We want a robot that carries food from the kitchen to the tables and dirty dishes back. The buyers are restaurant chains and the leasing firms that serve them, and we plan on 5,000 a year. It needs four open trays, 10 kg on each, at least 350 x 430 mm across (rounded corners are fine) with 160 mm clear over the middle. Guests must be able to reach them from either side. It has to turn on the spot in a 700 mm aisle, stay under 1.45 m tall, and weigh no more than 65 kg empty so that two people can lift it.

It drives at up to 1.2 m/s on indoor floors, wet tile included, takes 5 degree ramps and 10 mm door sills fully loaded, and stops within 0.8 m on the level. One battery lasts a 12 hour day, and staff can swap it. It finds its own way without any work on the floor, stops for people, and stops if it touches one. The emergency stop has to cut the drives without relying on software. With the power off it must hold on a ramp, yet staff need a way to push it. Staff send it off from a touch screen on a friendly face, and people behind it should be able to read a short message.

People will lean on it: allow 200 N down on a tray's edge, a 200 N kick low on the side, and a 150 N slap on the stop button. IP20 is enough, but soup running off a tray mustn't reach the electronics. We do assembly, wiring and test ourselves. Around us are suppliers for casting, forging, machining, tube work, sheet metal, plastics, rubber, profiles, springs, glass, textiles and circuit boards, so pick what suits.

## Design

**What the aisle and the floor ask for**

I start with the 700 mm aisle, because turning on the spot fixes where the drive wheels go. The trays and a head with a screen give a body 565 mm long. With the drive axle 130 mm from the tail, the nose would sweep a circle of 2 x 435 = 870 mm, which is too much. With the axle under the middle of a round base, the furthest point is the chin, 297 mm ahead, and the circle is 594 mm. So there are two driven wheels at the centre and castors in front and behind.

My nominal empty mass is 55 kg. A piece-by-piece estimate comes nearer 59 kg, so I size with 59, or 99 kg laden. On 5 degrees the slope takes 99 x 9.81 x sin 5° = 85 N, and rolling adds about 17 N. On 150 mm wheels that is 102 x 0.075 / 2 = 3.8 N m per motor. I choose hub motors of 3.5 N m rated and 7 N m peak: no gearbox, no chain, and the base stays free for the battery. The price is that a laden 5 degree ramp lies above the continuous rating, so ramps must be short.

**Keeping six wheels on the ground**

Six wheels on a rigid plate would leave the drive wheels hanging as soon as castors stand on a sill. Drive wheels on springs are the usual cure, but a spring presses equally hard at any payload. Set for the empty robot's share, about 280 N, it gives 0.3 x 280 = 84 N of grip on wet tile, and the laden robot needs 102 N. A stiffer spring takes load off the castors that keep the robot from pitching.

I use a linkage on each side instead. A rocker, pivoted 104 mm ahead of the axle, carries the front castor and the motor. A lever, pivoted 100 mm behind the axle, carries the rear castor and bears on the rocker over the axle through a shackle. The trailing rear wheel stands 75 mm behind the lever's pivot, so 75/100 of its load presses down over the drive axle. Payload thus presses the drive wheels down: about 425 N laden, and the ramp then needs 102/425 = 0.24 of friction. The rocker swings 4.2 degrees each way, enough for the wheel to stand 12 mm off the line of its castors. A damper with a light spring steadies it; the linkage carries most of the weight.

Rockers, levers and brackets are S355 steel, stamped and bent, with bores reamed in line for 8 mm pins in plastic bushes. The rocker and lever are 5 mm thick, the bracket 3 mm.

**Stopping and holding**

At 1.2 m/s² the robot stops from full speed in 1.2² / (2 x 1.2) = 0.6 m. That takes 99 x 1.2 = 119 N, or 0.28 of friction on the 425 N that the drive wheels carry at rest. Braking shifts some of that load to the front castors, so wet tile at 0.3 leaves hardly any margin. Each motor has a spring-applied brake of 4.5 N m. Together they give 2 x 4.5 / 0.075 = 120 N, so an emergency stop is no harsher than a normal stop when laden. Holding on 5 degrees takes 85 x 0.075 / 2 = 3.2 N m each. The key switch has a third position that feeds only the brakes, for pushing.

The stop button sits on the roof. Its two contacts each open the coil of one of two relays in series in the motor supply, and the brakes close too. The computer stays on.

**Open sides, four trays**

Four corner posts would stand in the guests' way. One rear column with cantilevered trays leaves three sides free, but 200 N on the far edge of a 410 mm tray gives 82 N m at its root. I put a column at the front and one at the rear, and hang each tray between them. Both long sides stay open.

Each column is a pair of 40 x 20 mm aluminium extrusions, 110 mm apart, bolted into a steel shoe on a 6 mm aluminium deck. The deck stands on four 20 mm posts over a 5 mm steel chassis plate, with battery and power boards between. Tray frames rest on 4 mm steel ledges. The frames are die-cast: 20,000 a year pay for the die, and ribs, rim and screw pads come out of one shot. A loose ABS tray with a silicone mat lies in each, so it can be washed.

The roof carries the stop button 294 mm behind the front uprights, so the slap gives 150 x 0.294 = 44 N m. The head frame's two cheeks are 2.5 mm thick and weakest where they meet the roof plate. They are 16 mm deep there, and 150 N x 134 mm on 213 mm³ gives 94 MPa before the head's own weight. A plate welded between the cheeks stiffens the neck sideways. For the kick, a 3 mm steel stay stands behind each magnet of the side skirts: 200 N x 71 mm on a web 31 mm deep is 30 MPa at its root. Its foot, which passes the moment sideways to two screws, works harder.

**Seeing and touching**

A lidar looks out of a slot round the base and sees 270 degrees. Two depth cameras look up from the base and one looks down from the throat. A camera in the crown reads markers on the ceiling, so the floor is left alone. Three infrared sensors watch each tray.

The bumper moves 4 mm and presses a microswitch; ribbon switches behind its wings report a touch on the front quarters. At full speed the laden robot holds 0.5 x 99 x 1.2² = 71 J, which 4 mm can't absorb softly. The bumper is a contact sensor, and the lidar and cameras do the stopping. So the computer allows 1.2 m/s only on open stretches, and slows the robot to a creep where people are close or can step out; hit tests have to set that speed before release.

**Skins, spills and wires**

The shells are injection-moulded ABS, and most that show are painted white. The column shells part at the sides, so front and rear each draw straight off. They are 3.5 mm thick because they fill from a gate in one edge, which keeps the mark off the face. Large flat steel parts are laser-cut, since 5,000 a year hardly fills a press tool of that size; most small ones are stamped.

Foam seals close the ledge slots and the rim of the tub cover. Sensor holes have bonded windows, and the round access holes in deck and tray frames get rubber plugs. What still reaches the deck runs off at its rim, or into the cable hatch above the power boards, whose edge is only 1 mm high and must be raised.

Motor power stays in the base, with slack loops to the moving axles. USB and stop leads climb between the front uprights, the tray boards are chained on one bus, and the lead of the rear text display climbs the rear column.

**Building it and getting back in**

The chassis goes first, then suspension, motors, sensors, battery bay and boards, then deck, columns and head, then trays and skins, and last the battery and its cover. For service, the bumper and front skirt come off forward as one with the robot standing. The side skirts then draw out, and a motor leaves sideways once its clamp is open. Their leads are unplugged first. The battery slides out at the rear behind a magnetic cover, after a quarter turn of a slotted latch.

**Against the brief**

- Volume: met by the choice of processes; cost isn't worked out here.
- Aisle and height: met, 594 mm turning circle and 1,290 mm.
- Mass: not shown yet, 55 kg nominal and 59 kg by the higher estimate. What is still to be added must fit in the last 6 kg, and the robot be weighed.
- Trays: met. The mats measure about 391 x 481 mm, and at least 179 mm is clear over the middle. The 10 kg weigh 98 N, under half the leaning load. The roof bends down over the front 50 mm or so of the top tray, where tall glasses won't fit. Both sides are open.
- Speed: met, 1.2 m/s, on open stretches only.
- Ramp: met for short ramps only. How long the windings bear 3.8 N m has to be worked out; longer ramps need motors rated for it. Going down laden, the brakes leave about 0.5 m/s², so ramps are taken at 0.8 m/s.
- 10 mm sill: missed from rest with 40 kg. The motors push 2 x 7 / 0.075 = 187 N and I estimate a need of 220 N, so the robot must be rolling. Stronger motors won't help where wet tile grips only 0.3 x 425 = 128 N, so the computer makes the robot back off at a creep, since lidar and cameras are blind to the rear, and take a run. Before release, the sill test has to find a speed for it that the hit tests allow in a doorway; if there is none, the castors must be larger. A hard hit may also bring two corners of each lever near yield. The sill test must look there.
- Stopping distance: 0.6 m by calculation, to be tested on wet tile. Relays and brakes have 0.2 m, or 0.17 s, to act.
- Battery: 25.2 V x 25.6 Ah = 645 Wh, or 12.9 h at an average of 50 W. To be tested: computer, screen, sensors, lights and brakes alone take about 42 W, which leaves little for driving. Aged to 80% of its capacity, the pack lasts only 10.3 h at 50 W, so it must grow to 750 Wh. The swap is met.
- Finding its way and stopping for people: to be tested. Stopping on touch: to be tested at the bumper, missed elsewhere. The sides, the rear and the chin, which stands about 16 mm ahead of the bumper, have no contact switch. Ribbon switches must cover these too and stop the drives. Where they sit on the skins, and how their leads get past the loose battery cover and down from the chin to the control board, has to be worked out.
- Emergency stop and holding on a ramp: met. Pushing by hand: met while the battery has charge; with a flat one the brakes stay shut until it is swapped.
- Touch screen and face: met, on 10.1 inches. Rear message: to be tested, as it shines through 1.2 mm of painted ABS; if it is too dim, that field must stay unpainted.
- Leaning: met, with about 50 MPa in the tray frame at mid-side (yield about 160), and 80 MPa in a ledge (yield at least 140) when the hand is near a corner, its worst place. Slap: the head frame bears it, as its steel yields at 355 MPa; the moulded cover round the button and the column shoes are to be tested. Kick: to be tested, because of the stay's foot, which needs a sum first, and the unbacked skirt between the stays. A sideways push: missed, as I estimate that 80 N at the top tray lifts one side of the empty robot. That is the price of a narrow base. The wheels must stand further apart, with ballast low down if need be. How much, within the 700 mm aisle and 65 kg, has to be worked out from a leaning guest's push and proved by a tipping test.
- IP20 and spills: to be tested, with the hatch's edge raised.

Still missing from the model below:

- Holding up release: the wider stance, the added touch switches, the larger battery and the hatch's higher edge.

design.py (build123d, millimetres) builds the pieces and their assembly, and ends with product, the parts list, where each made piece names the folder of its shop programs. Its other words: bodies: what moves as one, the first standing still; joins: how the copies of a body hold; joints: a tree, each at 0 in the pose drawn; stops: copies that meet at the end of a range; loops: pins that close a linkage; followers: pushed along until they touch; rolls: how it runs on the floor; springs: their two ends; order: each copy with the way it comes from, and how far; show: about six seconds of the product at work; along: threaded on before the wire is fixed; carries: the load of its use; yearly: how many are made in a year; spec: the ratings, loads, sizes and flows of such a product; drives: what moves each axis; tools: tool points with their payload; harnesses: wires and cables with their ends, holds and runs, cut to length. Part 1 of 4:

FILE: design.py
"""Serving robot with four trays. It faces -x; its left is -y; the origin is on the floor between the drive wheels."""
from functools import cache
from math import cos, radians, sin, sqrt, tan
from types import SimpleNamespace

from build123d import *


SIDES = (-1, 1)  # left, right; also front, rear
WALL = 3
LINER_WALL = 2.5
SHELL_WALL = 3.5  # of the columns, which fill from a gate in their edge
HEAD_SHELL_WALL = 3.9  # the melt has to run round a long ring
GAP = 0.4  # at each seam between covers
DRAFT = 1
LAP, MASK_LAP, LAP_WALL, GLUE_GAP = 3, 2, 1.5, 0.15  # bonded covers overlap in a lip and a rebate
SEAM_W, SEAM_DEEP = 1, 0.6  # of the grooves round panels

# Body
BODY_R = 268.5
TUB_BOTTOM, TUB_TOP, TUB_CHAMFER = 230, 310, 5  # the tub parts at both sides
HEAD_SEAM, NECK_GAP, REAR_TOP = 998, 1.5, 1147
NECK_LIP_R, NECK_LIP_HALF, NECK_LIP_H, NECK_PLAY = 266.5, 130, 6, 0.15  # the head shell's lip slides in a pocket of the front shell
LINER_X, LINER_FOOT, LINER_BORDER = 206, 322, 27
LINER_PANEL = (-90, 90, 366, 994, 3)  # outlined on the rear liner: y, y, z, z, radius
TUB_GRIP, TUB_GRIPS = (30, 20, 5), [(-32, side * 223) for side in SIDES]
SEAL_Z, SEAL_W, SEAL_T, SEAL_FITTED = 303, 5, 3, 2.1  # round the tub cover, squeezed 30%
SEAM_POST_Y, SEAM_POST_L, SEAM_LUG_T = 257, 30, 1.8  # the tub's halves are screwed together at each side seam
SEAM_POSTS = [(0, side * SEAM_POST_Y) for side in SIDES]
TUB_FLARE = [(276, TUB_TOP), (220, TUB_TOP), (170, 312), (141, 328)]
FRONT_EDGE = TUB_FLARE + [(130, 370), (122, 470), (122, 660), (134, 860), (147, 1010)]  # spline poles: half width, height
REAR_EDGE = TUB_FLARE + [(132, 370), (126, 470), (131, 660), (146, 860), (153, 1000), (150, 1075), (122, 1122), (55, REAR_TOP), (0, REAR_TOP)]

# Head. Each row holds the poles of one section: x and z of the shell's edge, the lean of the section (0 looks
# forward, 90 up), the half width there, then half width and rise of cheek, corner and brow, the corner's radius
# and the rise of the crown.
HEAD_ROWS = [
    (-222, 1022, 0, 148, (136, 10), (100, 30), (52, 43), 17, 47),
    (-216, 1044, 0, 150, (137, 15), (100, 38), (52, 56), 17, 62),
    (-210, 1063, 0, 151, (138, 22), (103, 57), (52, 77), 17, 83),
    (-206, 1076, 0, 152, (139, 29), (110, 73), (54, 89), 17, 93),
    (-201, 1090, 0, 152, (141, 34), (121, 78), (60, 82), 16, 82),
    (-196, 1103, 5, 153, (142, 37), (133, 69), (70, 69), 11, 69),
    (-186, 1122, 15, 154, (143, 34), (137, 57), (80, 57), 7, 57),
    (-169, 1149, 30, 155, (144, 30), (138, 48), (85, 48), 6, 48),
    (-148, 1174, 42, 156, (145, 29), (138, 48), (85, 48), 6, 48),
    (-127, 1195, 52, 157, (146, 27), (137, 48), (85, 50), 6, 51),
    (-108, 1209, 64, 158, (146, 25), (136, 55), (92, 46), 5, 47),
    (-91, 1218, 76, 158, (145, 23), (134, 76), (92, 42), 4, 43),
    (-74, 1224, 84, 158, (145, 21), (134, 73), (92, 37), 4, 39),
    (-56, 1228, 90, 158, (145, 19), (136, 45), (92, 33), 4, 35),
    (-32, 1230, 90, 156, (145, 16), (136, 27), (90, 31), 5, 32),
    (20, 1230, 90, 150, (140, 13), (130, 24), (84, 29), 6, 30),
    (80, 1230, 90, 136, (126, 11), (116, 21), (72, 26), 6, 27),
    (126, 1230, 90, 116, (106, 9), (95, 17), (57, 22), 6, 23),
    (154, 1230, 90, 95, (84, 7), (71, 14), (44, 19), 6, 21),
    (171, 1230, 90, 69, (59, 3), (47, 6), (27, 8), 4, 9),
    (180, 1230, 90, 30, (26, 1), (21, 2), (12, 2.6), 2, 3),  # the tail runs out flat enough to draw
]
# Poles of the seam between head shell and head cover, from the side. It crosses the nose on its widest line, so that both draw
MASK_LINE = [(-310, 1066), (-275, 1083), (-252, 1106), (-204, 1166), (-165, 1211), (-128, 1239), (-80, 1252), (-20, 1250), (100, 1244), (190, 1238)]
FACE = Plane((-212, 0, 1172), (0, -1, 0), (-cos(radians(40)), 0, sin(radians(40))))
GLASS, GLASS_T, LCD = (260, 180), 1.8, (228, 143)  # 10.1 inch panel
LCD_WINDOW = (0, 2, LCD[0] + 1, LCD[1] + 5, 4)  # behind the glass: x, y, length, width, radius
TAPE_T, TAPE_INSET = 0.8, 0.8  # of the foam tape under the glass's rim
THROAT = Plane((-280, 0, 1048), (0, -1, 0), (-1, 0, -1))
NOSE_LIP, NOSE_LIP_R, NOSE_LIP_W = Plane((-283, 0, 1070), (0, -1, 0), (-1, 0, 1)), 260, 210  # here the head shell's lip ends blunt
THROAT_WINDOW, THROAT_DEPTH = (112, 28), 15
EAR_X, EAR_BOSS_Y, EAR_BOARD_Z, EAR_HOLES = -84, 104, 1248, [(-12, 0), (12, 0)]
CROWN_X, CROWN_Z, MIC_CIRCLE, CEILING_HOLES = -24, 1263, 32, (-14, 14)
STOP_X, STOP_Z = 58, 1247
PAUSE_X, PAUSE_Z = 136, 1255
TAIL_PANEL = [(112, 34, 22), (190, 47, 2)]  # outlined round the pause button
HEAD_BOARD_Z, HEAD_BOARD_HOLES = 1251, [(x, y) for x in (-31, 38) for y in (-32, 32)]
HEAD_FRAME_Z, HEAD_FRAME_T, HEAD_BOLT_Z, HEAD_DOWEL_Z = 1236, 2.5, (996, 1040), (1006, 1030)
NECK_T, NECK_START, NECK_RUNS = 1.5, (-212, 0, 1057), [(73, 41), (59, 61), (46, 60), (24, 49)]  # slope and length
FOIL_T, EAR_FOIL, CROWN_FOIL = 0.3, (-100, -68, 109, 124), (-126, -96, -30, 30)  # x, x, y, y
HEAD_FRAME_BOSSES = [(x, y) for x in (-66, 100) for y in (-48, 48)]
HEAD_LINER_BOSSES = [(x, side * y) for x, y in ((-20, 100), (85, 82)) for side in SIDES]
HEAD_LINER_DEPTH = 16
GASKET_T, GASKET_FITTED = 3, 2.1  # the microphones' foam is squeezed 30%
MICROPHONES = [(MIC_CIRCLE * cos(radians(a)), MIC_CIRCLE * sin(radians(a))) for a in range(0, 360, 60)]

# Base
BARREL = [(260, 35), (267, 80), (269.5, 150), (266, 192), (254, 229)]  # spline poles: radius, height
SKIRT_BOTTOM, SKIRT_FRONT, SKIRT_REAR, SKIRT_SEAM = 35, 160, 192, 138
SLOT_FLOOR, SLOT_TOP = 178, 229
SLOT_PLAY = 1  # lets the base cover down past the skirts, which lean in
SKIRT_LINE = [(-290, SKIRT_FRONT), (12, SKIRT_FRONT, 150), (98, SKIRT_REAR, 150), (290, SKIRT_REAR)]  # corners: x, z, radius
BAND_LINE = [(-290, SLOT_FLOOR), (-8, SLOT_FLOOR, 80), (78, 240), (290, 240)]
BEZEL_LINE = [(0, 149, 34), (48, 122, 25), (140, 122, 8), (168, SKIRT_FRONT, 8), (181, SKIRT_FRONT, 2), (182, 185)]  # corners: y, z, radius
PROW = [(-122, 16, 12), (-152, 38, 12), (100, 290), (300, 290)]  # lets the lidar see 270 degrees
GRILLES = [Plane((-97, side * 93, 203), (side, 1, 0), (-1, side, 0)) for side in SIDES]
LUG_T, SIDE_LUGS, FRONT_LUGS = 2.4, [(-118, 209), (118, 209)], [(-240, -27), (-240, 27)]
BUMPER_TOP, BUMPER_TRAVEL, GUIDE_Y, GUIDE_Z, GUIDE_X, GUIDE_L, GUIDE_T = 100, 4, 50, 66, -256, 30, 3
BUMPER_RECESS, LABEL_D, LABEL_Z, LABEL_RECESS = 0.6, 28, 80, 0.5
WING_TONGUE, WING_TONGUE_Z = (-114, 222, 236), 52  # tip, inner and outer edge; it rides in a slot of the side skirt
FLANK_ANGLE, FLANK_ARC, FLANK_Z, FLANK_SECTION, FLANK_SOCKET_R = 49, 32, 72, (4, 14), 257  # of the ribbon switch behind each wing of the bumper
GUIDE_SPRING_D, GUIDE_SPRING_WIRE, BASE_LIGHT_Z = 9, 0.9, 148
STAY_X, STAY_Y, STAY_T, STAY_HOLES, WASHER_T = 132, 214, 3, (-13, -30), 0.8
SWITCH_X, SWITCH_Z, SWITCH_HOLES, FINGER_X, GUIDE_FOOT = -237, 48, (-9, 9), -249, [(-238, -7), (-238, 7)]
CAMERA_TOE, CAMERA_TILT, CAMERA_DEEP, CAMERA_SNOUT, CAMERA_HOLES = 20, 20, 20, 7, (-36, 36)
EYES = [Plane((-245, side * 67, 146), (-side * sin(radians(CAMERA_TOE)), -cos(radians(CAMERA_TOE)), 0), (-cos(radians(CAMERA_TOE)), side * sin(radians(CAMERA_TOE)), tan(radians(CAMERA_TILT)))) for side in SIDES]
SENSOR_T, BEZEL_X, BEZEL_BOSSES = 3, -252, [(-7, 164), (7, 164)]
LIDAR_X, LIDAR_Z, LIDAR_GAP_R, LIDAR_HOLES = -190, 152, 27, [(x, y) for x in (-27, 27) for y in (-27, 27)]
LIDAR_PANEL, LIDAR_PANEL_HOLES = [(-280, 76), (-154, 76, 6), (-154, 22, 2), (LIDAR_X, 22)], [(-210, side * 63) for side in SIDES]
FLAP, FLAP_Z, BUTTON_H = (52, 56), 285, 4

# Chassis
PLATE_Z, PLATE_T, PLATE_R = 38, 5, 252
PLATE_TOP, LUG_SEAT = PLATE_Z + PLATE_T, PLATE_Z - LUG_T + 0.04
DECK_Z, DECK_T = 237, 6
DECK_TOP = DECK_Z + DECK_T
HATCH = (44, 0, 218, 124, 15)  # the way to boards and fuses through base cover and deck: x, y, length, width, radius
POSTS = [(x, side * y) for x, y in ((-88, 32), (105, 190)) for side in SIDES]
POST_D, POST_L, POST_TAP, POST_DRILL = 20, DECK_Z - PLATE_TOP, 14, 18
CASTOR_D, CASTOR_W, CASTOR_H, CASTOR_TRAIL, CASTOR_PLATE = 75, 28, 95, 20, 2.5
CASTOR_AT, CASTOR_WELL = {-1: (-172, 96), 1: (155, 114)}, {-1: 62, 1: 66}  # as far out as they can swivel inside the skirts
CASTORS = [(x, side * y) for x, y in CASTOR_AT.values() for side in SIDES]
CASTOR_HOLES, CASTOR_SEAT = [(x, y) for x in (-24, 24) for y in (-24, 24)], 33
BRIDGE_TOP, BRIDGE_T, BRIDGE_X, BRIDGE_WAIST = 89, 4, (106, 194), 58
BRIDGE_FEET = [(82, -60), (82, 60), (218, -13), (218, 13)]
BRIDGE_TAPS = [(x, y) for x in (160, 184) for y in (-48, 48)]

# Drive and suspension. On each side a rocker carries the front castor and the hub motor, and a lever with the rear
# castor bears on it over the axle, through a shackle. So the three wheels of a side share every load and follow the floor.
WHEEL_D, WHEEL_W, WHEEL_Y, TYRE_CROWN = 150, 50, 200, 6
AXLE_Z, AXLE_D, AXLE_FLATS, AXLE_L = WHEEL_D / 2, 16, 14, 82
ARM_Y, ARM_T, ARM_W, ARM_EYE, BRACKET_T, BRACKET_W = 142, 5, 48, 11, 3, 56.8
ARM_ROOT, RELIEF, RELIEF_R = CASTOR_H + 2 * ARM_T, {-1: 12, 1: 8}, {-1: 8, 1: 3}  # the notch beside each castor's seat: width, and radius on the seat's side
ROCKER_PIVOT, LEVER_PIVOT, SHACKLE_PINS = (-104, 58), (100, 118), [(0, 113), (0, 150)]  # x, z
ROCKER_SWING, DAMPER_STROKE, DROOP_STOP = 4.2, 11, (15, 40)  # each way, the wheel then stands 12 off the line of its castors
DAMPER_X, DAMPER_Z, DAMPER_L, SLEEVE_D = 50, 112, 100, 11
DAMPER_PINS = [(DAMPER_X, DAMPER_Z), (DAMPER_X, DAMPER_Z + DAMPER_L)]
BRACKET_PINS = [ROCKER_PIVOT, LEVER_PIVOT, DAMPER_PINS[1]]
BUSHES = [ROCKER_PIVOT, SHACKLE_PINS[0], LEVER_PIVOT, SHACKLE_PINS[1]]
CAP_HOLES = [(x, y) for x in (-14, 14) for y in (-9, 9)]
CAP_L, CAP_H, CAP_PLAY = 40, 21, 0.4
AXLE_PAD = (40, 34, CASTOR_H - AXLE_Z - AXLE_FLATS / 2)
CAP_SECTION = [(-21, 6 - CAP_H, 3), (21, 6 - CAP_H, 3), (21, 6, 1), (8.2, 6, 1), (8.2, -7, 3), (-8.2, -7, 3), (-8.2, 6, 1), (-21, 6, 1)]
BRACKET_HOLES, DOWEL_X, DOWEL = (-104, -66, 28, 80), (-85, 12), (5, 8)
DOWEL_SLOT = (7, 5.1)  # of each pair of dowels, the second lies in a slot that points at the first
BRACKET_FEET, DOWELS = ([(x, side * ARM_Y) for side in SIDES for x in row] for row in (BRACKET_HOLES, DOWEL_X))
PIN_D, PIN_HEAD, PIN_PLAY, PIN_GROOVE, PIN_GROOVE_W, PIN_TIP = 7.95, (12, 2.5), 0.5, 7, 0.95, 4
SPRING_D, SPRING_WIRE, SPRING_SEAT = 27, 2, 13
DAMPER_BODY, DAMPER_THREAD, COLLAR_T = 38, (76, 92), 4  # heights over the lower eye

# Battery and boards
BATTERY, BATTERY_X = (230, 150, 84), 5
BAY_T, BAY_HALF, BAY_END, SHELF_Z = 2, 76, 216, 179.5
SHELF_TOP, BOARD_Z, BOARD_T = SHELF_Z + BAY_T, SHELF_Z + 8, 1.6
BAY_FOOT = [(-12, -14), (-12, 14)]
SHELF_POSTS = [(x, y) for x in (30, 195) for y in (-92, 92)]
KEY_Y, KEY_Z, MAGNET_Z = 104, 146, 114
TONGUE_BACK, TONGUE_T, TONGUE_Z = 20, 4, KEY_Z - 8  # of the battery latch; the middle of its sweep
SHELF_WINDOW = (-45, 0, 44, 148, 10)
SPEAKER_BACK, SPEAKER_LUGS = 20, (-37, 37)
DOCK_X, DOCK_HOLES = -7, (-16, 16)
DRIVER, DRIVERS = (80, 64), [(45, -53), (45, 53)]
POWER_BOARD, POWER_AT = (112, 160), (164, 0)
CONTROL_BOARD, CONTROL_AT = (150, 90), (0, 129)
COMPUTER, COMPUTER_AT, DECK_SPACER = (140, 96), (-10, -150), 8
PANEL_X, JACK_Z, BUTTON_Z, PANEL_FOOT = 256, 272, 298, [(238, -12), (238, 12)]

# Columns and trays
UPRIGHT_X, UPRIGHT_Y, UPRIGHT = 236, 55, (40, 20)
UPRIGHT_FACE, UPRIGHT_SIDE = UPRIGHT_X - UPRIGHT[0] / 2, UPRIGHT_Y + UPRIGHT[1] / 2
UPRIGHT_TOP, UPRIGHT_WALL, UPRIGHT_VOID = {-1: 1050, 1: 992}, 8, (6.5, 14)
SHOE_T, SHOE_BOLT_Z, SHOE_HOLES = 3, (262, 292), [(x, y) for x in (170, 200) for y in (-45, 45)]
TRAY_L, TRAY_W, TRAY_T, TRAY_TAB, TRAY_FLOOR, TRAY_SEAT, TRAY_DRAFT = 410, 500, 16, 28, 2.5, 12, 3
TRAY_Z = [342, 538, 754, 970]  # undersides: 180, 200, 200 and 230 clear above the trays
TRAY_TAB_R = 7
TRAY_INSET = 5.4  # leaves the tray 1.5 a side in its frame, for scatter and heat
TRAY_PAD, TRAY_HOLES = 4, [(x, y) for x in (-187, 187) for y in (-55, 55)]
TRAY_WIRE_Z, STRIP_HALF, STRIP_LEAD_X, TRAY_GATE_X = 7, 143, -120, 8
LEDGE_T, LEDGE_W, LEDGE_DROP = 4, 132, 21
SENSOR_Z, SENSOR_Y = [z + TRAY_T + 50 for z in TRAY_Z], (-30, 0, 30)
SENSOR_HOLE, SENSOR_CUP = 10, 8.5  # each window is a cup that reaches back to its sensor
SENSOR_FIELD = Plane((-LINER_X, 0, SENSOR_Z[-1]), (0, 1, 0), (cos(radians(DRAFT)), 0, -sin(radians(DRAFT))))  # of the head liner, in line with the front liner
FIELD_TOP, FIELD_FOOT = (40, 9, 7), (43, -50)  # its corners: half width, height over the sensors, radius; it opens downward to draw
FIELD_DEEP, FIELD_FLARE = 16, 30
HEAD_SENSORS = [SENSOR_FIELD.shift_origin((-LINER_X, y, SENSOR_Z[-1])) for y in SENSOR_Y]
LEDGE_SEAL, LEDGE_SEAL_T, LEDGE_SEAL_GRIP = [(73, -10, 3), (73, 6, 3), (14, 6, 3), (8, 14, 3)], 3, 0.3  # corners: y, z, radius
FINGER_HOLE, ACCESS_HOLE = 18, 10  # both are shut by rubber plugs
RAIL_T, RAIL_DROP, RAIL_TAPS = 3, 17, (-36, 36)  # of the rail under each tray board
LINER_MOUNT_Z = (TRAY_Z[0] + 12, TRAY_Z[-1] + 12)
LINER_MOUNT_HOLE = 5.5  # wide for its M4 screw, as the long moulding's shrinkage scatters
LINER_SCREWS = {-1: [(115, 376), (108, 440), (106, 600), (109, 705), (117, 830), (124, 945)], 1: [(126, 336), (116, 410), (113, 515), (118, 680), (126, 812), (88, 1102)]}
LINER_SEAT = 226
COVER_POSTS, COVER_POST_L = [(x, y) for x in (-140, 140) for y in (-165, 165)], 75
MATRIX_R, MATRIX_Z, MATRIX_H, MATRIX_ARC = 263.4, 1003, 64, 53
DISPLAY_WALL, DISPLAY_HALF, MATRIX_DRAFT = 1.2, 124, 0.6  # the text shines through a thin field of the rear shell

MOUNT_H, TIE_PITCH = 4.5, 130  # of the cable ties' mounts
TIE_Z = [330 + TIE_PITCH * k for k in range(6)]

# Nets of the plugs in the order of their pins
TRUNK = "VLOGIC CANH STOP_FEED BASE_LIGHT PILOT GND CANL STOP_COIL MAIN_COIL DRIVE_COIL"
BUS, DRIVE_BUS = "+12V GND CANH CANL", "CANH CANL GND VDRIVER"
BRAKE_LINK, KEY_LINK, LIGHT_LINK = "BRAKE DRIVE_COIL", "KEY_FEED KEY_COIL BRAKE DRIVE_COIL GND", "+5V BASE_LIGHT GND"
PHASES, FEEDBACK = "U V W", "+5V GND ENC_A ENC_B HALL_U HALL_V HALL_W"
LINK, LIDAR_LINK, USB = "LINK_TX LINK_RX GND AUDIO_L AUDIO_R WAKE", "+5V GND LIDAR_TX LIDAR_RX", "+5V USB_DM USB_DP GND"
EAR_LINK, FOIL_LINK = "+5V GND EAR_LIGHT EAR_TOUCH", "ELECTRODE GND"
STOP_LINK, CHARGE_LINK, BUMPER_LINK = "STOP_FEED STOP_COIL DRIVE_COIL DRIVE_SINK", "CHARGE GND PILOT", ["BUMPER GND", "FLANK_L GND", "FLANK_R GND"]


def spline(poles):
    """A smooth curve that starts and ends on its first and last pole and is drawn toward the others."""
    spans = len(poles) - 3
    return Edge.make_bspline(poles, [0] * 3 + list(range(spans + 1)) + [spans] * 3, 3)


def refined(poles, times=2):
    """Closer poles of the same spline."""
    for _ in range(times):
        mids = [(a + b) / 2 for a, b in zip(poles, poles[1:])]
        between = [(a + b * 6 + c) / 8 for a, b, c in zip(poles, poles[1:], poles[2:])]
        poles = [poles[0], *(p for pair in zip(mids, between) for p in pair), mids[-1], poles[-1]]
    return poles


def across(half):
    """Points of the right half, followed by their mirror images."""
    return [*half, *(Vector(p.X, -p.Y, p.Z) for p in half[::-1] if p.Y > 0.01)]


def round_x(y, r=BODY_R):
    return sqrt(r * r - y * y)


@cache
def head_net():
    """Poles of the right half of the head's skin, section by section from the neck to the tail."""
    rows = [[Vector(-round_x(w), w, z), *(Vector(-round_x(y, BODY_R + 0.8), y, z) for y in (w - 10, 116, 84, 51, 17))] for z, w in ((970, 143.5), (988, 145), (1005, 146.5))]
    for x, z, lean, width, cheek, corner, brow, radius, crown in HEAD_ROWS:
        cheek, corner, brow = Vector(cheek), Vector(corner), Vector(brow)
        flat = [Vector(width, 0), cheek, *(corner + (p - corner).normalized() * radius for p in (cheek, brow)), brow, Vector(brow.X / 3, crown)]
        rows.append([Vector(x - p.Y * cos(radians(lean)), p.X, z + p.Y * sin(radians(lean))) for p in flat])
    return list(zip(*(refined(list(rail), 1) for rail in zip(*rows))))


@cache
def head_body(wall=0):
    """The head as one solid; with a wall, the room inside it."""
    net, sections = head_net(), []
    for k, row in enumerate(net):
        before, after, poles = net[max(k - 1, 0)], net[min(k + 1, len(net) - 1)], across(row)
        half = []
        for i, pole in enumerate(row):
            sides = [(after[i] - before[i]).cross(a - b).normalized() for a, b in zip(poles[max(i - 1, 0):i + 1], poles[max(i, 1):i + 2])]
            out = (sides[0] + sides[-1]).normalized()
            half.append(pole - out * wall / max(out.dot(sides[0]), 0.85))
        if wall:
            half[0] += (row[0] - row[1]).normalized() * 2
            half = [Vector(row[0].X - wall / 2 if row[0].X > 150 else p.X, p.Y, p.Z if k else row[0].Z - 1) for p in half]
        if not wall or k < len(net) - 1:
            arch = spline(across(half))
            keel = (arch @ 0 + arch @ 1) / 2
            sections.append(Wire([arch, Edge.make_line(arch @ 1, keel), Edge.make_line(keel, arch @ 0)]))
    return Solid.make_loft(sections + [Pos(3.4, 0, -3) * sections[-1]] * (wall > WALL))


def above_mask(shift):
    """All that lies above the seam between head shell and head cover."""
    line = [(x - shift, z + shift) for x, z in MASK_LINE]
    with BuildPart() as zone:
        with BuildSketch(Plane.XZ):
            with BuildLine():
                add(spline(line))
                Polyline(line[-1], (line[-1][0], 1320), (line[0][0], 1320), line[0])
            make_face()
        extrude(amount=200, both=True)
    return zone.part


def outline(corners):
    """A flat face through corners (x, y) or (x, y, radius)."""
    area = sum(a[0] * b[1] - a[1] * b[0] for a, b in zip(corners, corners[1:] + corners[:1]))
    face = Face(Wire.make_polygon([c[:2] for c in corners[::1 if area > 0 else -1]]))
    for x, y, radius in (c for c in corners if len(c) == 3):
        face = face.fillet_2d(radius, [face.vertices().sort_by_distance((x, y, 0))[0]])
    return face


def box(x0, x1, y0, y1, *radius):
    return [(x0, y0, *radius), (x1, y0, *radius), (x1, y1, *radius), (x0, y1, *radius)]


def both_sides(half):
    """Corners at +y, and their mirror images."""
    return half + [(x, -y, *r) for x, y, *r in half[::-1] if y]


def corner_holes(size, inset=4):
    return [(a * (size[0] / 2 - inset), b * (size[1] / 2 - inset)) for a in SIDES for b in SIDES]


def shifted(points, x, y):
    return [(x + u, y + v) for u, v in points]


def cone(at, way, d, length, draft=DRAFT):
    """A round boss or core pin that is d across at its start and widens by the draft."""
    return Solid.make_cone(d / 2, d / 2 + length * tan(radians(draft)), length, Plane(at, z_dir=way))


def bosses(seats, way, inside, d=7, pilot=2.8):
    """Adds screw bosses that run from their seats into the wall."""
    add([cone(at, way, d, 45) & inside for at in seats])
    add([cone(at, way, pilot, 45, -0.5) & inside.moved(Pos(Vector(way) * -0.7)) for at in seats], mode=Mode.SUBTRACT)


def magnet_seats(seats, way):
    """Adds bosses for magnets of 10 x 3 inside the skirt."""
    bosses(seats, way, barrel(WALL / 2), 13, 8.6)
    add([cone(at, way, 10.2, 3, -0.5) for at in seats], mode=Mode.SUBTRACT)


def wells(seats, way, inside, head=8, hole=4):
    """Adds sunk seats for screw heads; their backs lie on the seats."""
    add([cone(at, way, head + 4, 40, 2) & inside for at in seats])
    add([cone(Vector(at) + Vector(way) * LINER_WALL, way, head, 40, 1.5) for at in seats], mode=Mode.SUBTRACT)
    add([cone(at, way, hole, LINER_WALL) for at in seats], mode=Mode.SUBTRACT)


def turned(profile, at=Location(), arc=360):
    """A solid of revolution about z from corners (radius, height), spread evenly about +x."""
    return at * Solid.revolve(Rot(0, 0, -arc / 2) * (Plane.XZ * outline(profile)), arc, Axis.Z)


def drum(radius):
    return Rot(0, 0, 90) * Solid.make_cylinder(radius, 1200)


def side_zone(corners):
    """All that lies within corners (x, z), seen from the side."""
    return Solid.extrude(Plane.XZ.offset(300) * outline(corners), (0, 600, 0))


def prism(face, z0, z1):
    return Solid.extrude(Pos(0, 0, z0) * face, (0, 0, z1 - z0))


def lug(face, thickness, at_x=0):
    """A flat lug about z = 0 that draws along x; it has its thickness at at_x, and grows toward +x."""
    size = face.bounding_box()
    ends = ((size.min.X - 1, -1), (size.max.X + 1, -1), (size.max.X + 1, 1), (size.min.X - 1, 1))
    return prism(face, -5, 5) & side_zone([(x, way * (thickness / 2 + (x - at_x) * tan(radians(0.55)))) for x, way in ends])


def seam(corners):
    """The narrow ring just inside an outline."""
    return outline(corners) - offset(outline(corners), -SEAM_W, mode=Mode.PRIVATE)


def below(line, lift=0):
    return side_zone([(x, z + lift, *r) for x, z, *r in line] + [(line[-1][0], 0), (line[0][0], 0)])


@cache
def barrel(inset, wall=None):
    """The base's outer form, set in by inset; with a wall, only its skin."""
    outer = spline([(r - inset, 0, z) for r, z in BARREL])
    inner = Pos(-wall, 0, wall / 12) * outer if wall else Edge.make_line((0, 0, SKIRT_BOTTOM), (0, 0, SLOT_TOP))
    section = Face(Wire([outer, Edge.make_line(outer @ 1, inner @ 1), inner, Edge.make_line(inner @ 0, outer @ 0)]))
    return Solid.revolve(section, 360, Axis.Z)


def bezel_zone(gap=0):
    """All that lies behind the camera bezel, seen from the front."""
    half = [(y + gap * bool(y), z - gap, *r) for y, z, *r in BEZEL_LINE]
    return Solid.extrude_taper(Plane.YZ.offset(-272) * outline(half + [(-y, z, *r) for y, z, *r in half[:0:-1]]), (100, 0, 0), -0.6)


class Sheet:
    """A piece of sheet metal: flat panels joined by bends whose inner radius is the thickness.
    holes are (x, y, diameter), and so are drills, taps and reams, which follow the bending;
    windows are (x, y, length, width, corner radius)."""

    K = 0.38

    def __init__(self, thickness):
        self.t, self.panels, self.bends = thickness, [], []

    def panel(self, shape, at=Location(), flat=Location(), holes=(), windows=(), drills=(), taps=(), reams=()):
        with BuildSketch() as sketch:
            add(shape if isinstance(shape, Face) else outline(shape))
            for x, y, d in holes:
                with Locations((x, y)):
                    Circle(d / 2, mode=Mode.SUBTRACT)
            for x, y, *size in windows:
                with Locations((x, y)):
                    RectangleRounded(*size, mode=Mode.SUBTRACT)
        self.panels.append(SimpleNamespace(face=sketch.face(), at=at, flat=flat, drills=drills, taps=taps, reams=reams))
        return self.panels[-1]

    def flange(self, parent, middle, heading, width, angle, shape, **cuts):
        """Bends a panel up (or down) from the parent's edge. Its own y runs away from the bend; a number as shape is its length."""
        edge = Location((*middle, 0), heading - 90)
        centre = 2 * self.t if angle > 0 else -self.t
        allowance = radians(abs(angle)) * (1 + self.K) * self.t
        self.bends.append(SimpleNamespace(at=parent.at * edge, flat=parent.flat * edge, width=width, angle=angle, centre=centre, allowance=allowance))
        fold = Pos(0, 0, centre) * Rot(angle, 0, 0) * Pos(0, 0, -centre)
        shape = shape if isinstance(shape, list) else box(-width / 2, width / 2, 0, shape)
        return self.panel(shape, parent.at * edge * fold, parent.flat * edge * Pos(0, allowance), **cuts)

    def folded(self):
        with BuildPart() as piece:
            for panel in self.panels:
                extrude(panel.at * panel.face, self.t, Plane(panel.at).z_dir)
                for x, y, d in (*panel.drills, *panel.taps, *panel.reams):
                    with Locations(panel.at * Pos(x, y, self.t / 2)):
                        Cylinder(d / 2, self.t, mode=Mode.SUBTRACT)
            for bend in self.bends:
                section = Plane.XZ * outline(box(-bend.width / 2, bend.width / 2, 0, self.t))
                add(bend.at * Solid.revolve(section, abs(bend.angle), Axis((0, 0, bend.centre), (bend.angle, 0, 0))))
        return piece.part


def tab(width, length, radius=4):
    return [(-width / 2, 0), (width / 2, 0), (width / 2, length, radius), (-width / 2, length, radius)]


def sized(points, d):
    return [(x, y, d) for x, y in points]


# ---------------------------------------------------------------- Shells and liners of the body


def seam_lug_z(end):
    return DECK_TOP + SEAM_POST_L + SEAM_LUG_T * (1 + end / 2)


def column_shell(end, edge, top, drilled):
    """Half of the tub with the column that rises from it."""
    inner = BODY_R - SHELL_WALL
    with BuildPart() as shell:
        lip = BODY_R - TUB_CHAMFER
        add(turned([(lip, TUB_BOTTOM), (BODY_R, TUB_BOTTOM + TUB_CHAMFER, 7), (BODY_R, top), (inner, top), (inner, TUB_BOTTOM + TUB_CHAMFER + 1), (lip - 2, TUB_BOTTOM + 2)], Rot(0, 0, 90 - 90 * end), 179.9))
        with BuildSketch(Plane.YZ):
            with BuildLine():
                add([spline([(side * y, z) for y, z in edge]) for side in SIDES])
                y, z = edge[0]
                Polyline((y, z), (y, 0), (-y, 0), (-y, z))
                y, z = edge[-1]
                if y:
                    Line((y, z), (-y, z))
            make_face()
        extrude(amount=300, both=True, mode=Mode.INTERSECT)
        inside = drum(BODY_R - SHELL_WALL / 2)
        bosses([(end * LINER_SEAT, side * y, z) for y, z in LINER_SCREWS[end] for side in SIDES], (end, 0, 0), inside)
        for side in SIDES:  # hooks over the deck
            hook = Plane((end * 200, side * 150, DECK_TOP + 1.3), (0, 1, 0), (end, 0, 0)) * Face.make_rect(24, 1.4)
            add(Solid.extrude_taper(hook, (end * 36, 0, 0), -0.5) & inside)
        for side in SIDES:  # the rear shell's lugs lie on the front shell's
            plan = outline([(x, side * (SEAM_POST_Y + y), *r) for x, y, *r in ((-8, -7, 3), (-8, 6, 3), (2, 6.3), (2, 12), (100, 12), (100, -9))])
            at = Location((0, 0, seam_lug_z(end)), 90 - 90 * end)
            add(at * lug(plan - Pos(0, side * SEAM_POST_Y) * Face(Wire.make_circle(2.25)) if drilled else plan, SEAM_LUG_T) & inside)
    return shell.part


def neck_pocket():
    """Takes the head shell's lip: its back and ends line the two shells up, and the gap takes up their difference in height."""
    half, low = NECK_LIP_HALF + NECK_PLAY, HEAD_SEAM - NECK_LIP_H - NECK_GAP
    plan = outline(both_sides([(-BODY_R, half - 0.6), (-220, half + 0.2)]))
    return prism(plan, low - 2, HEAD_SEAM) & side_zone([(-BODY_R, low), (-220, low - 1), (-220, HEAD_SEAM), (-BODY_R, HEAD_SEAM)]) & drum(NECK_LIP_R + NECK_PLAY)


@cache
def make_front_shell(drilled=True):
    with BuildPart() as shell:
        add(column_shell(-1, FRONT_EDGE, HEAD_SEAM - NECK_GAP, drilled))
        add(neck_pocket(), mode=Mode.SUBTRACT)
    return shell.part


def flap_plug(inset=0):
    face = Plane.YZ.offset(255) * outline(box(inset - FLAP[0] / 2, FLAP[0] / 2 - inset, FLAP_Z + inset - FLAP[1] / 2, FLAP_Z - inset + FLAP[1] / 2, 8 - inset))
    return Solid.extrude_taper(face, (20, 0, 0), -DRAFT)


@cache
def make_rear_shell(drilled=True):
    inner, floor, low, high = BODY_R - SHELL_WALL - 0.5, BODY_R - DISPLAY_WALL, MATRIX_Z - 2, MATRIX_Z + MATRIX_H + 2
    with BuildPart() as shell:
        add(column_shell(1, REAR_EDGE, REAR_TOP + 5, drilled))
        add(flap_plug(), mode=Mode.SUBTRACT)
        field = turned([(inner, low - 8), (floor, low), (floor, high), (inner, high + 8)], arc=MATRIX_ARC + 10)
        add(field & prism(outline(both_sides([(225, DISPLAY_HALF + 4), (270, DISPLAY_HALF - 11)])), low - 10, high + 10), mode=Mode.SUBTRACT)
    return shell.part


@cache
def make_charge_flap():
    with BuildPart() as flap:
        add(flap_plug(-2) & drum(BODY_R + 1.5) - drum(BODY_R))
        add((flap_plug() & drum(BODY_R + 1)) - drum(BODY_R - 6))
        add((flap_plug(-0.5) & drum(BODY_R - SHELL_WALL - 0.1)) - drum(BODY_R - SHELL_WALL - 1.5))  # bead behind the shell
        add(flap_plug(1.5) & drum(BODY_R), mode=Mode.SUBTRACT)
        bosses([(PANEL_X + BUTTON_H, 0, BUTTON_Z)], (1, 0, 0), drum(BODY_R + 0.6), 8, 5.6)  # the power button is pressed through the soft flap
    return flap.part


@cache
def liner_form(end, inset):
    """What lies behind a column liner: a flat panel whose border slopes out to the shell's edge."""
    edge, top = spline(FRONT_EDGE if end < 0 else REAR_EDGE), end > 0
    panel, rim = [], []
    for k in range(41):
        t = 0.12 + 0.88 * k / 40
        (y, z, _), (dy, dz, _) = edge @ t, edge % t
        if z < LINER_FOOT + 8:
            continue
        inward = Vector(0, -dz, dy * (z > HEAD_SEAM and top)).normalized()
        a = Vector(end * (LINER_X + inset), y, z) + inward * (LINER_BORDER + inset / 2)
        b = Vector(end * (round_x(y, BODY_R - SHELL_WALL) + inset), y, z) + inward * (0.5 + inset / 2)
        panel.append(a)
        rim.append(b + (b - a) * 0.3)
    wires = []
    for rail in (panel, rim, [Vector(end * 300, p.Y, p.Z) for p in rim]):
        rail = [rail[0] + Vector(0, 14, LINER_FOOT - 5 - rail[0].Z), *rail]
        steps = list(range(len(rail)))
        right = Edge.make_spline(rail, parameters=steps)
        left = right.mirror(Plane.XZ)
        wires.append(Wire([right, *([] if top else [Edge.make_line(right @ 1, left @ 1)]), left, Edge.make_line(left @ 0, right @ 0)]))
    return Solid.make_loft(wires, ruled=True)


def liner_plinth(end, inset):
    """The liner's foot: it spreads out to the shell, and the tub cover's seal bears on it."""
    half = [(142, LINER_FOOT - inset, 20), (172, TUB_TOP - 2 - inset), (172, SEAL_Z - 1 - inset)]
    face = Plane.YZ.offset(end * (LINER_X + inset)) * outline(half + [(-y, z, *r) for y, z, *r in half[::-1]])
    return Solid.make_loft([face.outer_wire(), Pos(end * 64, 0, 1) * face.outer_wire()], ruled=True)


def column_liner(end, top):
    way = (-end, 0, 0)
    with BuildPart() as liner:
        add([liner_form(end, 0) & side_zone(box(-290, 290, 0, top)), liner_plinth(end, 0)])
        add(drum(BODY_R - SHELL_WALL - 0.2), mode=Mode.INTERSECT)
        add(liner_form(end, LINER_WALL), mode=Mode.SUBTRACT)
        add(liner_plinth(end, LINER_WALL), mode=Mode.SUBTRACT)
        if end > 0:
            extrude(Plane.YZ.offset(LINER_X) * seam(box(*LINER_PANEL)), SEAM_DEEP, (1, 0, 0), mode=Mode.SUBTRACT)
        inside = liner_form(end, LINER_WALL / 2)
        wells([(end * LINER_SEAT, side * y, z) for y, z in LINER_SCREWS[end] for side in SIDES], way, inside)
        wells([(end * UPRIGHT_FACE, side * UPRIGHT_Y, z) for z in LINER_MOUNT_Z for side in SIDES], way, inside, 9, LINER_MOUNT_HOLE)
        with BuildSketch(Plane.YZ.offset(end * LINER_X)):
            with Locations(*((0, z - LEDGE_T / 2) for z in TRAY_Z)):
                RectangleRounded(LEDGE_W + 3, LEDGE_T + 1.4, 1)
            if end < 0:
                with Locations(*((0, z + TRAY_WIRE_Z) for z in TRAY_Z)):
                    Circle(3.5)
                with Locations(*((y, z) for z in SENSOR_Z[:-1] for y in SENSOR_Y)):
                    Circle(SENSOR_HOLE / 2)
        extrude(amount=4, both=True, mode=Mode.SUBTRACT)
    return liner.part


@cache
def make_front_liner():
    return column_liner(-1, HEAD_SEAM)


@cache
def make_rear_liner():
    return column_liner(1, REAR_TOP + 30)


@cache
def make_sensor_window():  # black to the eye, clear to infrared
    r, wall = SENSOR_HOLE / 2 - 0.05, 1.1
    floor = wall - SENSOR_CUP
    return round_piece([(0, -SENSOR_CUP), (r - 0.1, -SENSOR_CUP), (r, 0), (r + 1.4, 0), (r + 1.5, wall), (r - wall, wall), (r - wall - 0.1, floor), (0, floor)])


def ledge_seal_sheet():
    """Closed-cell foam, stuck to the liner round a ledge and the lights' leads; the tray frame's end squeezes it."""
    sheet = Sheet(LEDGE_SEAL_T)
    sheet.panel(LEDGE_SEAL + [(-y, *more) for y, *more in LEDGE_SEAL[::-1]], holes=[(0, TRAY_WIRE_Z, 3)], windows=[(0, -LEDGE_T / 2, LEDGE_W - 2 * LEDGE_SEAL_GRIP, LEDGE_T - 2 * LEDGE_SEAL_GRIP, 0.5)])
    return sheet


@cache
def make_ledge_seal():
    return ledge_seal_sheet().folded()


def tub_opening(inset, top, lean=0):
    """The room between shells and liners from the seal upward, set in by inset; it widens by lean."""
    r, x, grow = BODY_R - SHELL_WALL - inset, LINER_X - inset, (top - SEAL_Z) * tan(radians(lean))
    return turned([(0, SEAL_Z), (r, SEAL_Z), (r + grow, top), (0, top)]) & side_zone([(-x, SEAL_Z), (x, SEAL_Z), (x + grow, top), (-x - grow, top)])


@cache
def make_tub_cover():
    rim, under, (*grip, deep) = BODY_R - SHELL_WALL - GAP, LINER_FOOT - LINER_WALL, TUB_GRIP
    dome = [(0, LINER_FOOT), (250, LINER_FOOT, 24), (rim, TUB_TOP)]
    with BuildPart() as cover:
        add(turned(dome + [(rim - 1.2, TUB_TOP - 1.6), (0, TUB_TOP - 1.6)]))
        Box(2 * (LINER_X - GAP), 600, 800, mode=Mode.INTERSECT)
        room = turned([(0, SEAL_Z - 1), (rim - 4, SEAL_Z - 1), (rim - 4.1, TUB_TOP), (249, under, 22), (0, under)])
        add(room, mode=Mode.SUBTRACT)
        apron = tub_opening(SEAL_FITTED, LINER_FOOT, 0.6) & turned([(r, z - 1, *more) for r, z, *more in dome] + [(rim, 0), (0, 0)])
        add(apron - tub_opening(SEAL_FITTED + 1.5, LINER_FOOT, -0.6), clean=True)  # carries the seal
        for grow, height, mode in ((4, LINER_FOOT - 1, Mode.ADD), (0, LINER_FOOT, Mode.SUBTRACT)):
            with BuildSketch(Plane.XY.offset(height)):
                with Locations(*TUB_GRIPS):
                    RectangleRounded(grip[0] + grow, grip[1] + grow, 2 + grow / 2)
            extrude(amount=-deep - grow / 4, taper=3, mode=mode)
        with BuildSketch(Plane.XY.offset(under)):  # ribs and pads
            with GridLocations(70, 0, 4, 1):
                Rectangle(1.5, 400)
        extrude(amount=-5, taper=DRAFT)
        with BuildSketch(Plane.XY.offset(under)):
            with Locations(*COVER_POSTS):
                Circle(5)
        extrude(amount=DECK_TOP + COVER_POST_L - under, taper=10)
        add([cone((x, y, under - 2), (0, 0, 1), 4.5, 5) for x, y in COVER_POSTS], mode=Mode.SUBTRACT)
    return cover.part


@cache
def make_tub_seal():
    with BuildPart() as strip:
        add(tub_opening(SEAL_FITTED - SEAL_T, SEAL_Z + SEAL_W))
        add(tub_opening(SEAL_FITTED, SEAL_Z + SEAL_W, 0.6), mode=Mode.SUBTRACT)
    return strip.part


@cache
def make_matrix_carrier():
    foot, top = UPRIGHT_TOP[1], MATRIX_Z + MATRIX_H + 2
    with BuildPart() as carrier:
        add(turned([(200, foot), (matrix_r(foot), foot), (matrix_r(top), top), (matrix_r(top) - LINER_WALL, top), (matrix_r(foot) - LINER_WALL, foot + LINER_WALL, 1), (200, foot + LINER_WALL)], arc=MATRIX_ARC + 1))
        add(side_zone(box(218, 300, 0, 1200)), mode=Mode.INTERSECT)
        with BuildSketch(Plane.XY.offset(foot)):
            with Locations(*((UPRIGHT_X, side * UPRIGHT_Y) for side in SIDES)):
                Circle(2.25)
            with Locations((220, 0)):
                RectangleRounded(56, 88, 8)
        extrude(amount=5, mode=Mode.SUBTRACT)
        with BuildSketch(Plane.YZ.offset(250)):
            add(outline([(-9, top - 24, 3), (9, top - 24, 3), (12, top + 1), (-12, top + 1)]))
        extrude(amount=15, mode=Mode.SUBTRACT)
    return carrier.part


def matrix_r(z):
    return MATRIX_R + (z - MATRIX_Z) * tan(radians(MATRIX_DRAFT))


# ---------------------------------------------------------------- Head


@cache
def head_skin(wall=WALL):
    with BuildPart() as skin:
        add(head_body() & side_zone(box(-320, 220, HEAD_SEAM, 1320)))
        add(head_body(wall), mode=Mode.SUBTRACT)
    return skin.part


def throat_plug(inset=0, depth=THROAT_DEPTH, length=30):
    with BuildPart() as plug:
        with BuildSketch(THROAT.offset(-depth)):
            SlotOverall(THROAT_WINDOW[0] - 2 * inset, THROAT_WINDOW[1] - 2 * inset)
        extrude(amount=length, taper=-2)
    return plug.part


def ear_zone(side, gap=0):
    """The tip of an ear, where its lens sits."""
    with BuildPart() as zone:
        with BuildSketch(Plane.XZ):
            with Locations((EAR_X, 1283 - gap)):
                Rectangle(80, 30)
            with Locations((EAR_X, 1241 - gap)):
                Circle(35, mode=Mode.SUBTRACT)
        extrude(amount=160, both=True)
        with BuildSketch(Plane.YZ):
            add(outline([(side * (y - gap), z) for y, z in ((131, 1260), (160, 1260), (160, 1300), (127, 1300))]))
        extrude(amount=-200, mode=Mode.INTERSECT)
    return zone.part


def throat_recess(length=30):
    """The hole for the depth window, with the rebate for its flange."""
    return throat_plug(LAP, length=length) + (throat_plug(length=length) - head_body(LAP_WALL + GLUE_GAP))


def neck_rebate():
    """What is taken from the head shell's lower edge to leave its lip."""
    low = HEAD_SEAM - NECK_LIP_H
    return prism(outline(box(-280, -215, -155, 155)), low - 1, HEAD_SEAM) - (drum(NECK_LIP_R) & prism(outline(box(-280, 0, -NECK_LIP_HALF, NECK_LIP_HALF)), 0, HEAD_SEAM))


@cache
def make_head_shell(window=True):
    with BuildPart() as shell:
        add(head_body() & side_zone(box(-320, 220, HEAD_SEAM - NECK_LIP_H, 1320)))
        add(above_mask(-0.04), mode=Mode.SUBTRACT)
        add(head_body(LAP_WALL + GLUE_GAP) & (above_mask(-1) - above_mask(MASK_LAP)))  # the lip that locates the head cover
        add(head_body(HEAD_SHELL_WALL), mode=Mode.SUBTRACT)
        with BuildSketch(NOSE_LIP):
            Rectangle(NOSE_LIP_W, 80)
            with Locations((0, NOSE_LIP_R)):
                Circle(NOSE_LIP_R, mode=Mode.INTERSECT)
        extrude(amount=20, taper=5, mode=Mode.SUBTRACT)
        if window:
            add(throat_recess(), mode=Mode.SUBTRACT)
            add(neck_rebate(), mode=Mode.SUBTRACT)
    return shell.part


def glass_outline(grow=0, taller=0):
    a, b = GLASS[0] / 2 + grow, GLASS[1] / 2 + grow + taller
    with BuildSketch() as glass:
        with BuildLine():
            ThreePointArc((-a + 5, b - 7), (0, b), (a - 5, b - 7))
            ThreePointArc((a - 5, b - 7), (a, 0), (a - 5, 9 - b))
            ThreePointArc((a - 5, 9 - b), (0, -b), (5 - a, 9 - b))
            ThreePointArc((5 - a, 9 - b), (-a, 0), (5 - a, b - 7))
        make_face()
        fillet(glass.vertices(), 32 + grow)
    return glass.face()

@cache
def make_head_cover():
    up, inside = (0, 0, 1), head_body(WALL / 2)
    with BuildPart() as cover:
        add(head_body() & above_mask(0.04))
        add(head_body(LAP_WALL) & (above_mask(-1) - above_mask(MASK_LAP + GLUE_GAP)), mode=Mode.SUBTRACT)
        add(head_body(WALL), mode=Mode.SUBTRACT)
        for side in SIDES:  # each ear lens lies on a ledge
            add(ear_zone(side, 0.1) - head_body(LAP_WALL + GLUE_GAP), mode=Mode.SUBTRACT)
            add(ear_zone(side, -LAP_WALL), mode=Mode.SUBTRACT)
        add(prism(seam(both_sides(TAIL_PANEL)).face(), HEAD_FRAME_Z, CROWN_Z) - Pos(0, 0, -SEAM_DEEP) * head_body(), mode=Mode.SUBTRACT)
        # Rebate for the glass and its tape, and the window for the panel behind it
        ledge = FACE.offset(-GLASS_T - TAPE_T)
        extrude(ledge.offset(-WALL) * Pos(0, -5.2) * glass_outline(1.5, 1), 7.2, up)
        extrude(ledge * Pos(0, -2) * glass_outline(0.4, 1), 10, up, mode=Mode.SUBTRACT)
        with BuildSketch(ledge):
            with Locations(LCD_WINDOW[:2]):
                RectangleRounded(*LCD_WINDOW[2:])
        extrude(amount=-8, dir=up, mode=Mode.SUBTRACT)
        # Ring round the ceiling camera, with the six microphone ports
        crown = Pos(CROWN_X, 0, CROWN_Z)
        add(turned(box(0, 43, -10, 5), crown), mode=Mode.SUBTRACT)
        add(turned([(20.5, 1), (22.1, 1), (22.1, 3), (26, 3), (29, 0), (38, 0), (40, 2), (44, 2), (45, 1), (45, -8), (42.5, -8), (41.5, -2.5), (28, -2.5), (26, -0.5), (20.5, -0.5)], crown))
        ducts = [(CROWN_X + x, y, HEAD_BOARD_Z + GASKET_FITTED) for x, y in MICROPHONES]
        add([cone(at, up, 5.5, 8) for at in ducts])
        add([cone(at, up, 1.9, 11, -DRAFT) for at in ducts], mode=Mode.SUBTRACT)
        # Dish for the stop button, and pad for the pause button
        stop, pause = Pos(STOP_X, 0, STOP_Z), Pos(PAUSE_X, 0, PAUSE_Z)
        add([turned(box(0, 25.3, 0, 20), stop), turned(box(0, 14.5, -10, 5), pause)], mode=Mode.SUBTRACT)
        add(turned([(8.1, 0), (21, 0), (24, 13.5), (26.5, 13.5), (26.5, 5.5), (23, -2.5), (8.1, -2.5)], stop))
        add(turned([(6.1, 0), (15, 0), (15.5, -0.5), (15.5, -8.5), (13.5, -8.5), (13, -2.5), (6.1, -2.5)], pause))
        bosses([(x, y, HEAD_FRAME_Z) for x, y in HEAD_FRAME_BOSSES + HEAD_LINER_BOSSES], up, inside)
        bosses([(CROWN_X + x, y, HEAD_BOARD_Z) for x, y in HEAD_BOARD_HOLES], up, inside, 6, 2.3)
        bosses([(EAR_X + x, side * EAR_BOSS_Y, EAR_BOARD_Z) for x, _ in EAR_HOLES for side in SIDES], up, inside, 6, 2.3)
    return cover.part


@cache
def make_crown_window():
    """Black to the eye; the infrared lamps light the ceiling markers through it."""
    return round_piece([(8, -1), (22, 3), (22, 1), (20.4, 1), (8.2, -2.6)])


@cache
def make_right_ear_lens():
    with BuildPart() as lens:
        add(head_skin(LAP_WALL))
        add(ear_zone(1), mode=Mode.INTERSECT)
    return lens.part


@cache
def make_left_ear_lens():
    return mirror(make_right_ear_lens(), Plane.XZ)


@cache
def make_depth_window():
    with BuildPart() as cup:
        add(throat_plug(0.1) & head_body())
        add(head_body(LAP_WALL) - throat_plug(LAP + 0.1), mode=Mode.SUBTRACT)
        add(throat_plug(LAP + 1.7, THROAT_DEPTH - 2), mode=Mode.SUBTRACT)
        floor = THROAT.offset(-THROAT_DEPTH)
        with BuildSketch(floor):
            SlotOverall(61, 13)
        extrude(amount=2, mode=Mode.SUBTRACT)
        seats = [floor.from_local_coords((x, 0, 2 - CAMERA_SNOUT)) for x in CAMERA_HOLES]
        add([cone(at, floor.z_dir, 6, CAMERA_SNOUT - 2) for at in seats])
        add([cone(at, floor.z_dir, 2.3, CAMERA_SNOUT - 1, -0.5) for at in seats], mode=Mode.SUBTRACT)
    return cup.part


@cache
def head_liner_form(wall):
    """What lies behind the head liner. It follows the head shell's edge, 0.3 away."""
    rail, sections = [row[0] for row in head_net()], []
    tail = rail[-1].X
    for k, edge in enumerate(rail):
        run = rail[min(k + 1, len(rail) - 1)] - rail[max(k - 1, 0)]
        down = Vector(run.Z, 0, -run.X).normalized()
        depth = min(max(HEAD_LINER_DEPTH, -edge.X - LINER_X + (edge.Z - HEAD_SEAM) / 25 if edge.Z < 1040 else 0), 3 + (tail - edge.X) * 0.75) - wall
        ends = [(edge.Y - 0.3, 0.3), (edge.Y - 1, 1.5)] if not wall else [(edge.Y - 0.5 - wall, -4), (edge.Y - 2 - wall, 1.5 - wall * 0.7)]
        half = [Vector(edge.X, y, edge.Z) + down * h for y, h in (*ends, (edge.Y - min(LINER_BORDER, edge.Y / 3) - wall / 3, depth))]
        if not wall or edge.X < tail - 2:
            sections.append(Wire.make_polygon(across(half)))
    return Solid.make_loft(sections)


def sensor_field(wall):
    """An upright hollow in the leaning head liner; it holds the top tray's windows square and close to their sensors."""
    sections = []
    for height in (-wall, FIELD_DEEP):
        grow = wall / cos(radians(FIELD_FLARE)) + height * tan(radians(FIELD_FLARE))
        half = [tuple(size + grow for size in corner) for corner in (FIELD_FOOT, FIELD_TOP)]
        sections.append(SENSOR_FIELD.offset(height) * outline(half + [(-y, *more) for y, *more in half[::-1]]).outer_wire())
    return Solid.make_loft(sections, ruled=True)


@cache
def make_head_liner(drilled=True):
    with BuildPart() as liner:
        add(head_liner_form(0) & side_zone(box(-320, 220, HEAD_SEAM + 2 * GAP, 1320)))  # it draws out over the top tray
        add(head_liner_form(LINER_WALL) - sensor_field(LINER_WALL), mode=Mode.SUBTRACT)
        add(sensor_field(0), mode=Mode.SUBTRACT)
        inside = side_zone(box(-100, 150, HEAD_ROWS[-1][1] - HEAD_LINER_DEPTH + 1, 1300))
        wells([(x, y, HEAD_FRAME_Z) for x, y in HEAD_LINER_BOSSES], (0, 0, -1), inside)
        if drilled:
            add([Solid.make_cylinder(SENSOR_HOLE / 2, 4 * LINER_WALL, at.offset(-2 * LINER_WALL)) for at in HEAD_SENSORS], mode=Mode.SUBTRACT)
    return liner.part


def screen_tape_sheet():
    """Double-sided acrylic foam; it shears as the head cover grows and shrinks under the glass."""
    sheet = Sheet(TAPE_T)
    sheet.panel(glass_outline(-TAPE_INSET), windows=[LCD_WINDOW])
    return sheet


@cache
def make_screen_tape():
    return screen_tape_sheet().folded()


def microphone_gasket_sheet():
    sheet = Sheet(GASKET_T)
    sheet.panel(Face(Wire.make_circle(MIC_CIRCLE + 5)), holes=[(0, 0, 2 * (MIC_CIRCLE - 5)), *sized(MICROPHONES, 3)])
    return sheet


@cache
def make_microphone_gasket():
    return microphone_gasket_sheet().folded()


# ---------------------------------------------------------------- Covers of the base


def skirt_lugs(spots, heading):
    """Adds forked lugs that reach under the chassis plate; they open against the heading."""
    for x, y in spots:
        at = Location((x, y, PLATE_Z - LUG_T / 2), heading)
        fork = outline(box(-7, 45, -10, 10, 3)) - outline(box(-12, 2.25, -2.25, 2.25, 2.2))
        add(at * lug(fork.face(), LUG_T, 8) & drum(BARREL[0][0] - 1))


def bumper_zone(grow=0):
    """All that lies behind the bumper, seen from the side."""
    return side_zone([(-300, 0), (grow - 90, 0), (grow - 90, 62 + grow / 2, 10), (grow / 2 - 126, BUMPER_TOP + grow), (-300, BUMPER_TOP + grow)])


def end_panel(end):
    """The skirt between the two seams at the front or the rear."""
    return barrel(0, WALL) & Solid.make_box(100, 2 * SKIRT_SEAM - GAP, SKIRT_REAR - GAP, Plane((end * 230 - 50, GAP / 2 - SKIRT_SEAM, 0)))


def flank_socket(side):
    """The mouth of a flank switch's socket, inside the skirt; z looks inward."""
    out = Vector(-cos(radians(FLANK_ANGLE)), side * sin(radians(FLANK_ANGLE)))
    return Plane(out * FLANK_SOCKET_R + Vector(0, 0, FLANK_Z), out.cross(Vector(0, 0, 1)), -out)


@cache
def make_right_skirt():
    with BuildPart() as skirt:
        add(barrel(0, WALL) & below(SKIRT_LINE, LAP))
        add(drum(BODY_R + 5) - barrel(LAP_WALL + GLUE_GAP) - below(SKIRT_LINE), mode=Mode.SUBTRACT)  # leaves the lip for the light band
        split(bisect_by=Plane.XZ.offset(-SKIRT_SEAM - GAP / 2), keep=Keep.BOTTOM)
        add(bezel_zone(GAP), mode=Mode.SUBTRACT)
        add(bumper_zone(BUMPER_TRAVEL) - barrel(BUMPER_RECESS), mode=Mode.SUBTRACT)
        add(cone((0, 250, LABEL_Z), (0, 1, 0), LABEL_D, 20) - barrel(LABEL_RECESS), mode=Mode.SUBTRACT)
        with BuildSketch(Plane.XZ.offset(-190)):  # for the bumper's tongue and the flank switch's socket
            with Locations((WING_TONGUE[0] - 9, WING_TONGUE_Z)):
                SlotOverall(42, 3.6)
            with Locations((flank_socket(1).origin.X - 3.5, FLANK_Z)):
                RectangleRounded(13, 8, 1)
        extrude(amount=-60, taper=-0.6, mode=Mode.SUBTRACT)
        skirt_lugs(SIDE_LUGS, 90)
        magnet_seats([(end * STAY_X, STAY_Y, MAGNET_Z) for end in SIDES], (0, 1, 0))
    return skirt.part


@cache
def make_left_skirt():
    return mirror(make_right_skirt(), Plane.XZ)


@cache
def make_front_skirt():
    with BuildPart() as skirt:
        add(end_panel(-1) & below(SKIRT_LINE))
        add(bezel_zone(GAP), mode=Mode.SUBTRACT)
        add(bumper_zone(BUMPER_TRAVEL) - barrel(BUMPER_RECESS), mode=Mode.SUBTRACT)
        skirt_lugs(FRONT_LUGS, 180)
        magnet_seats([(BEZEL_X, 0, MAGNET_Z)], (-1, 0, 0))
        with BuildSketch(Plane.YZ.offset(-240)):  # for the bumper's bosses and finger
            with Locations(*((side * GUIDE_Y, GUIDE_Z) for side in SIDES)):
                Circle(8)
            with Locations((0, SWITCH_Z - 3)):
                RectangleRounded(28, 10, 1.5)
        extrude(amount=-35, taper=-DRAFT, mode=Mode.SUBTRACT)
    return skirt.part


@cache
def make_battery_cover():
    with BuildPart() as cover:
        add(end_panel(1))
        inside = barrel(WALL / 2)
        magnet_seats([(BAY_END, side * KEY_Y, MAGNET_Z) for side in SIDES], (1, 0, 0))
        for side in SIDES:  # tongues that lie on the chassis plate, and ribs that let it shut only when the battery is home
            tongue = Plane((236, side * 50, PLATE_TOP + 1.1), (0, 1, 0), (1, 0, 0)) * Face.make_rect(24, 1.6)
            rib = Plane((BATTERY_X + BATTERY[0] + 0.3, side * 66, 130), (0, 1, 0), (1, 0, 0)) * Face.make_rect(1.6, 40)
            add([Solid.extrude_taper(face, (30, 0, 0), -0.5) & inside for face in (tongue, rib)])
    return cover.part


@cache
def make_right_light_band():
    with BuildPart() as band:
        add(barrel(0, WALL) & below(BAND_LINE))
        add(below(SKIRT_LINE, 0.05), mode=Mode.SUBTRACT)
        add(barrel(LAP_WALL) & below(SKIRT_LINE, LAP + GLUE_GAP), mode=Mode.SUBTRACT)
        split(bisect_by=Plane.XZ.offset(-GAP / 2), keep=Keep.BOTTOM)
        with Locations((-250, 0, 150)):
            Box(200, 2 * BEZEL_LINE[-1][0] + 1.5, 200, mode=Mode.SUBTRACT)
    return band.part


@cache
def make_left_light_band():
    return mirror(make_right_light_band(), Plane.XZ)


def eye_scoop(eye, wall):
    """The hollow in front of a lower depth camera."""
    side = 1 if eye.origin.Y > 0 else -1
    floor = eye.offset(-wall) * Pos(side * 9, 0) * outline(box(-50 - wall, 50 + wall, -11 - wall, 11 + wall, 5 + wall))
    mouth = eye.offset(26) * Pos(-side * 5.5, -4.7) * outline(box(-79 - wall, 79 + wall, -28.7 - wall, 28.7 + wall, 9.7 + wall))
    return Solid.make_loft([floor.outer_wire(), mouth.outer_wire()], ruled=True)


@cache
def make_camera_bezel():
    with BuildPart() as bezel:
        add(barrel(0, WALL) & bezel_zone())
        split(bisect_by=Plane((-200, 0, SLOT_FLOOR), z_dir=(-tan(radians(0.6)), 0, 1)), keep=Keep.BOTTOM)
        inside = barrel(WALL / 2)
        for eye in EYES:
            add(eye_scoop(eye, 2.4) & inside & bezel_zone())
            add(eye_scoop(eye, 0), mode=Mode.SUBTRACT)
            with BuildSketch(eye.offset(-1.2)):
                SlotOverall(62, 14)
            extrude(amount=3, dir=(1, 0, 0), both=True, mode=Mode.SUBTRACT)
        bosses([(BEZEL_X, y, z) for y, z in BEZEL_BOSSES], (-1, 0, 0), inside)
    return bezel.part
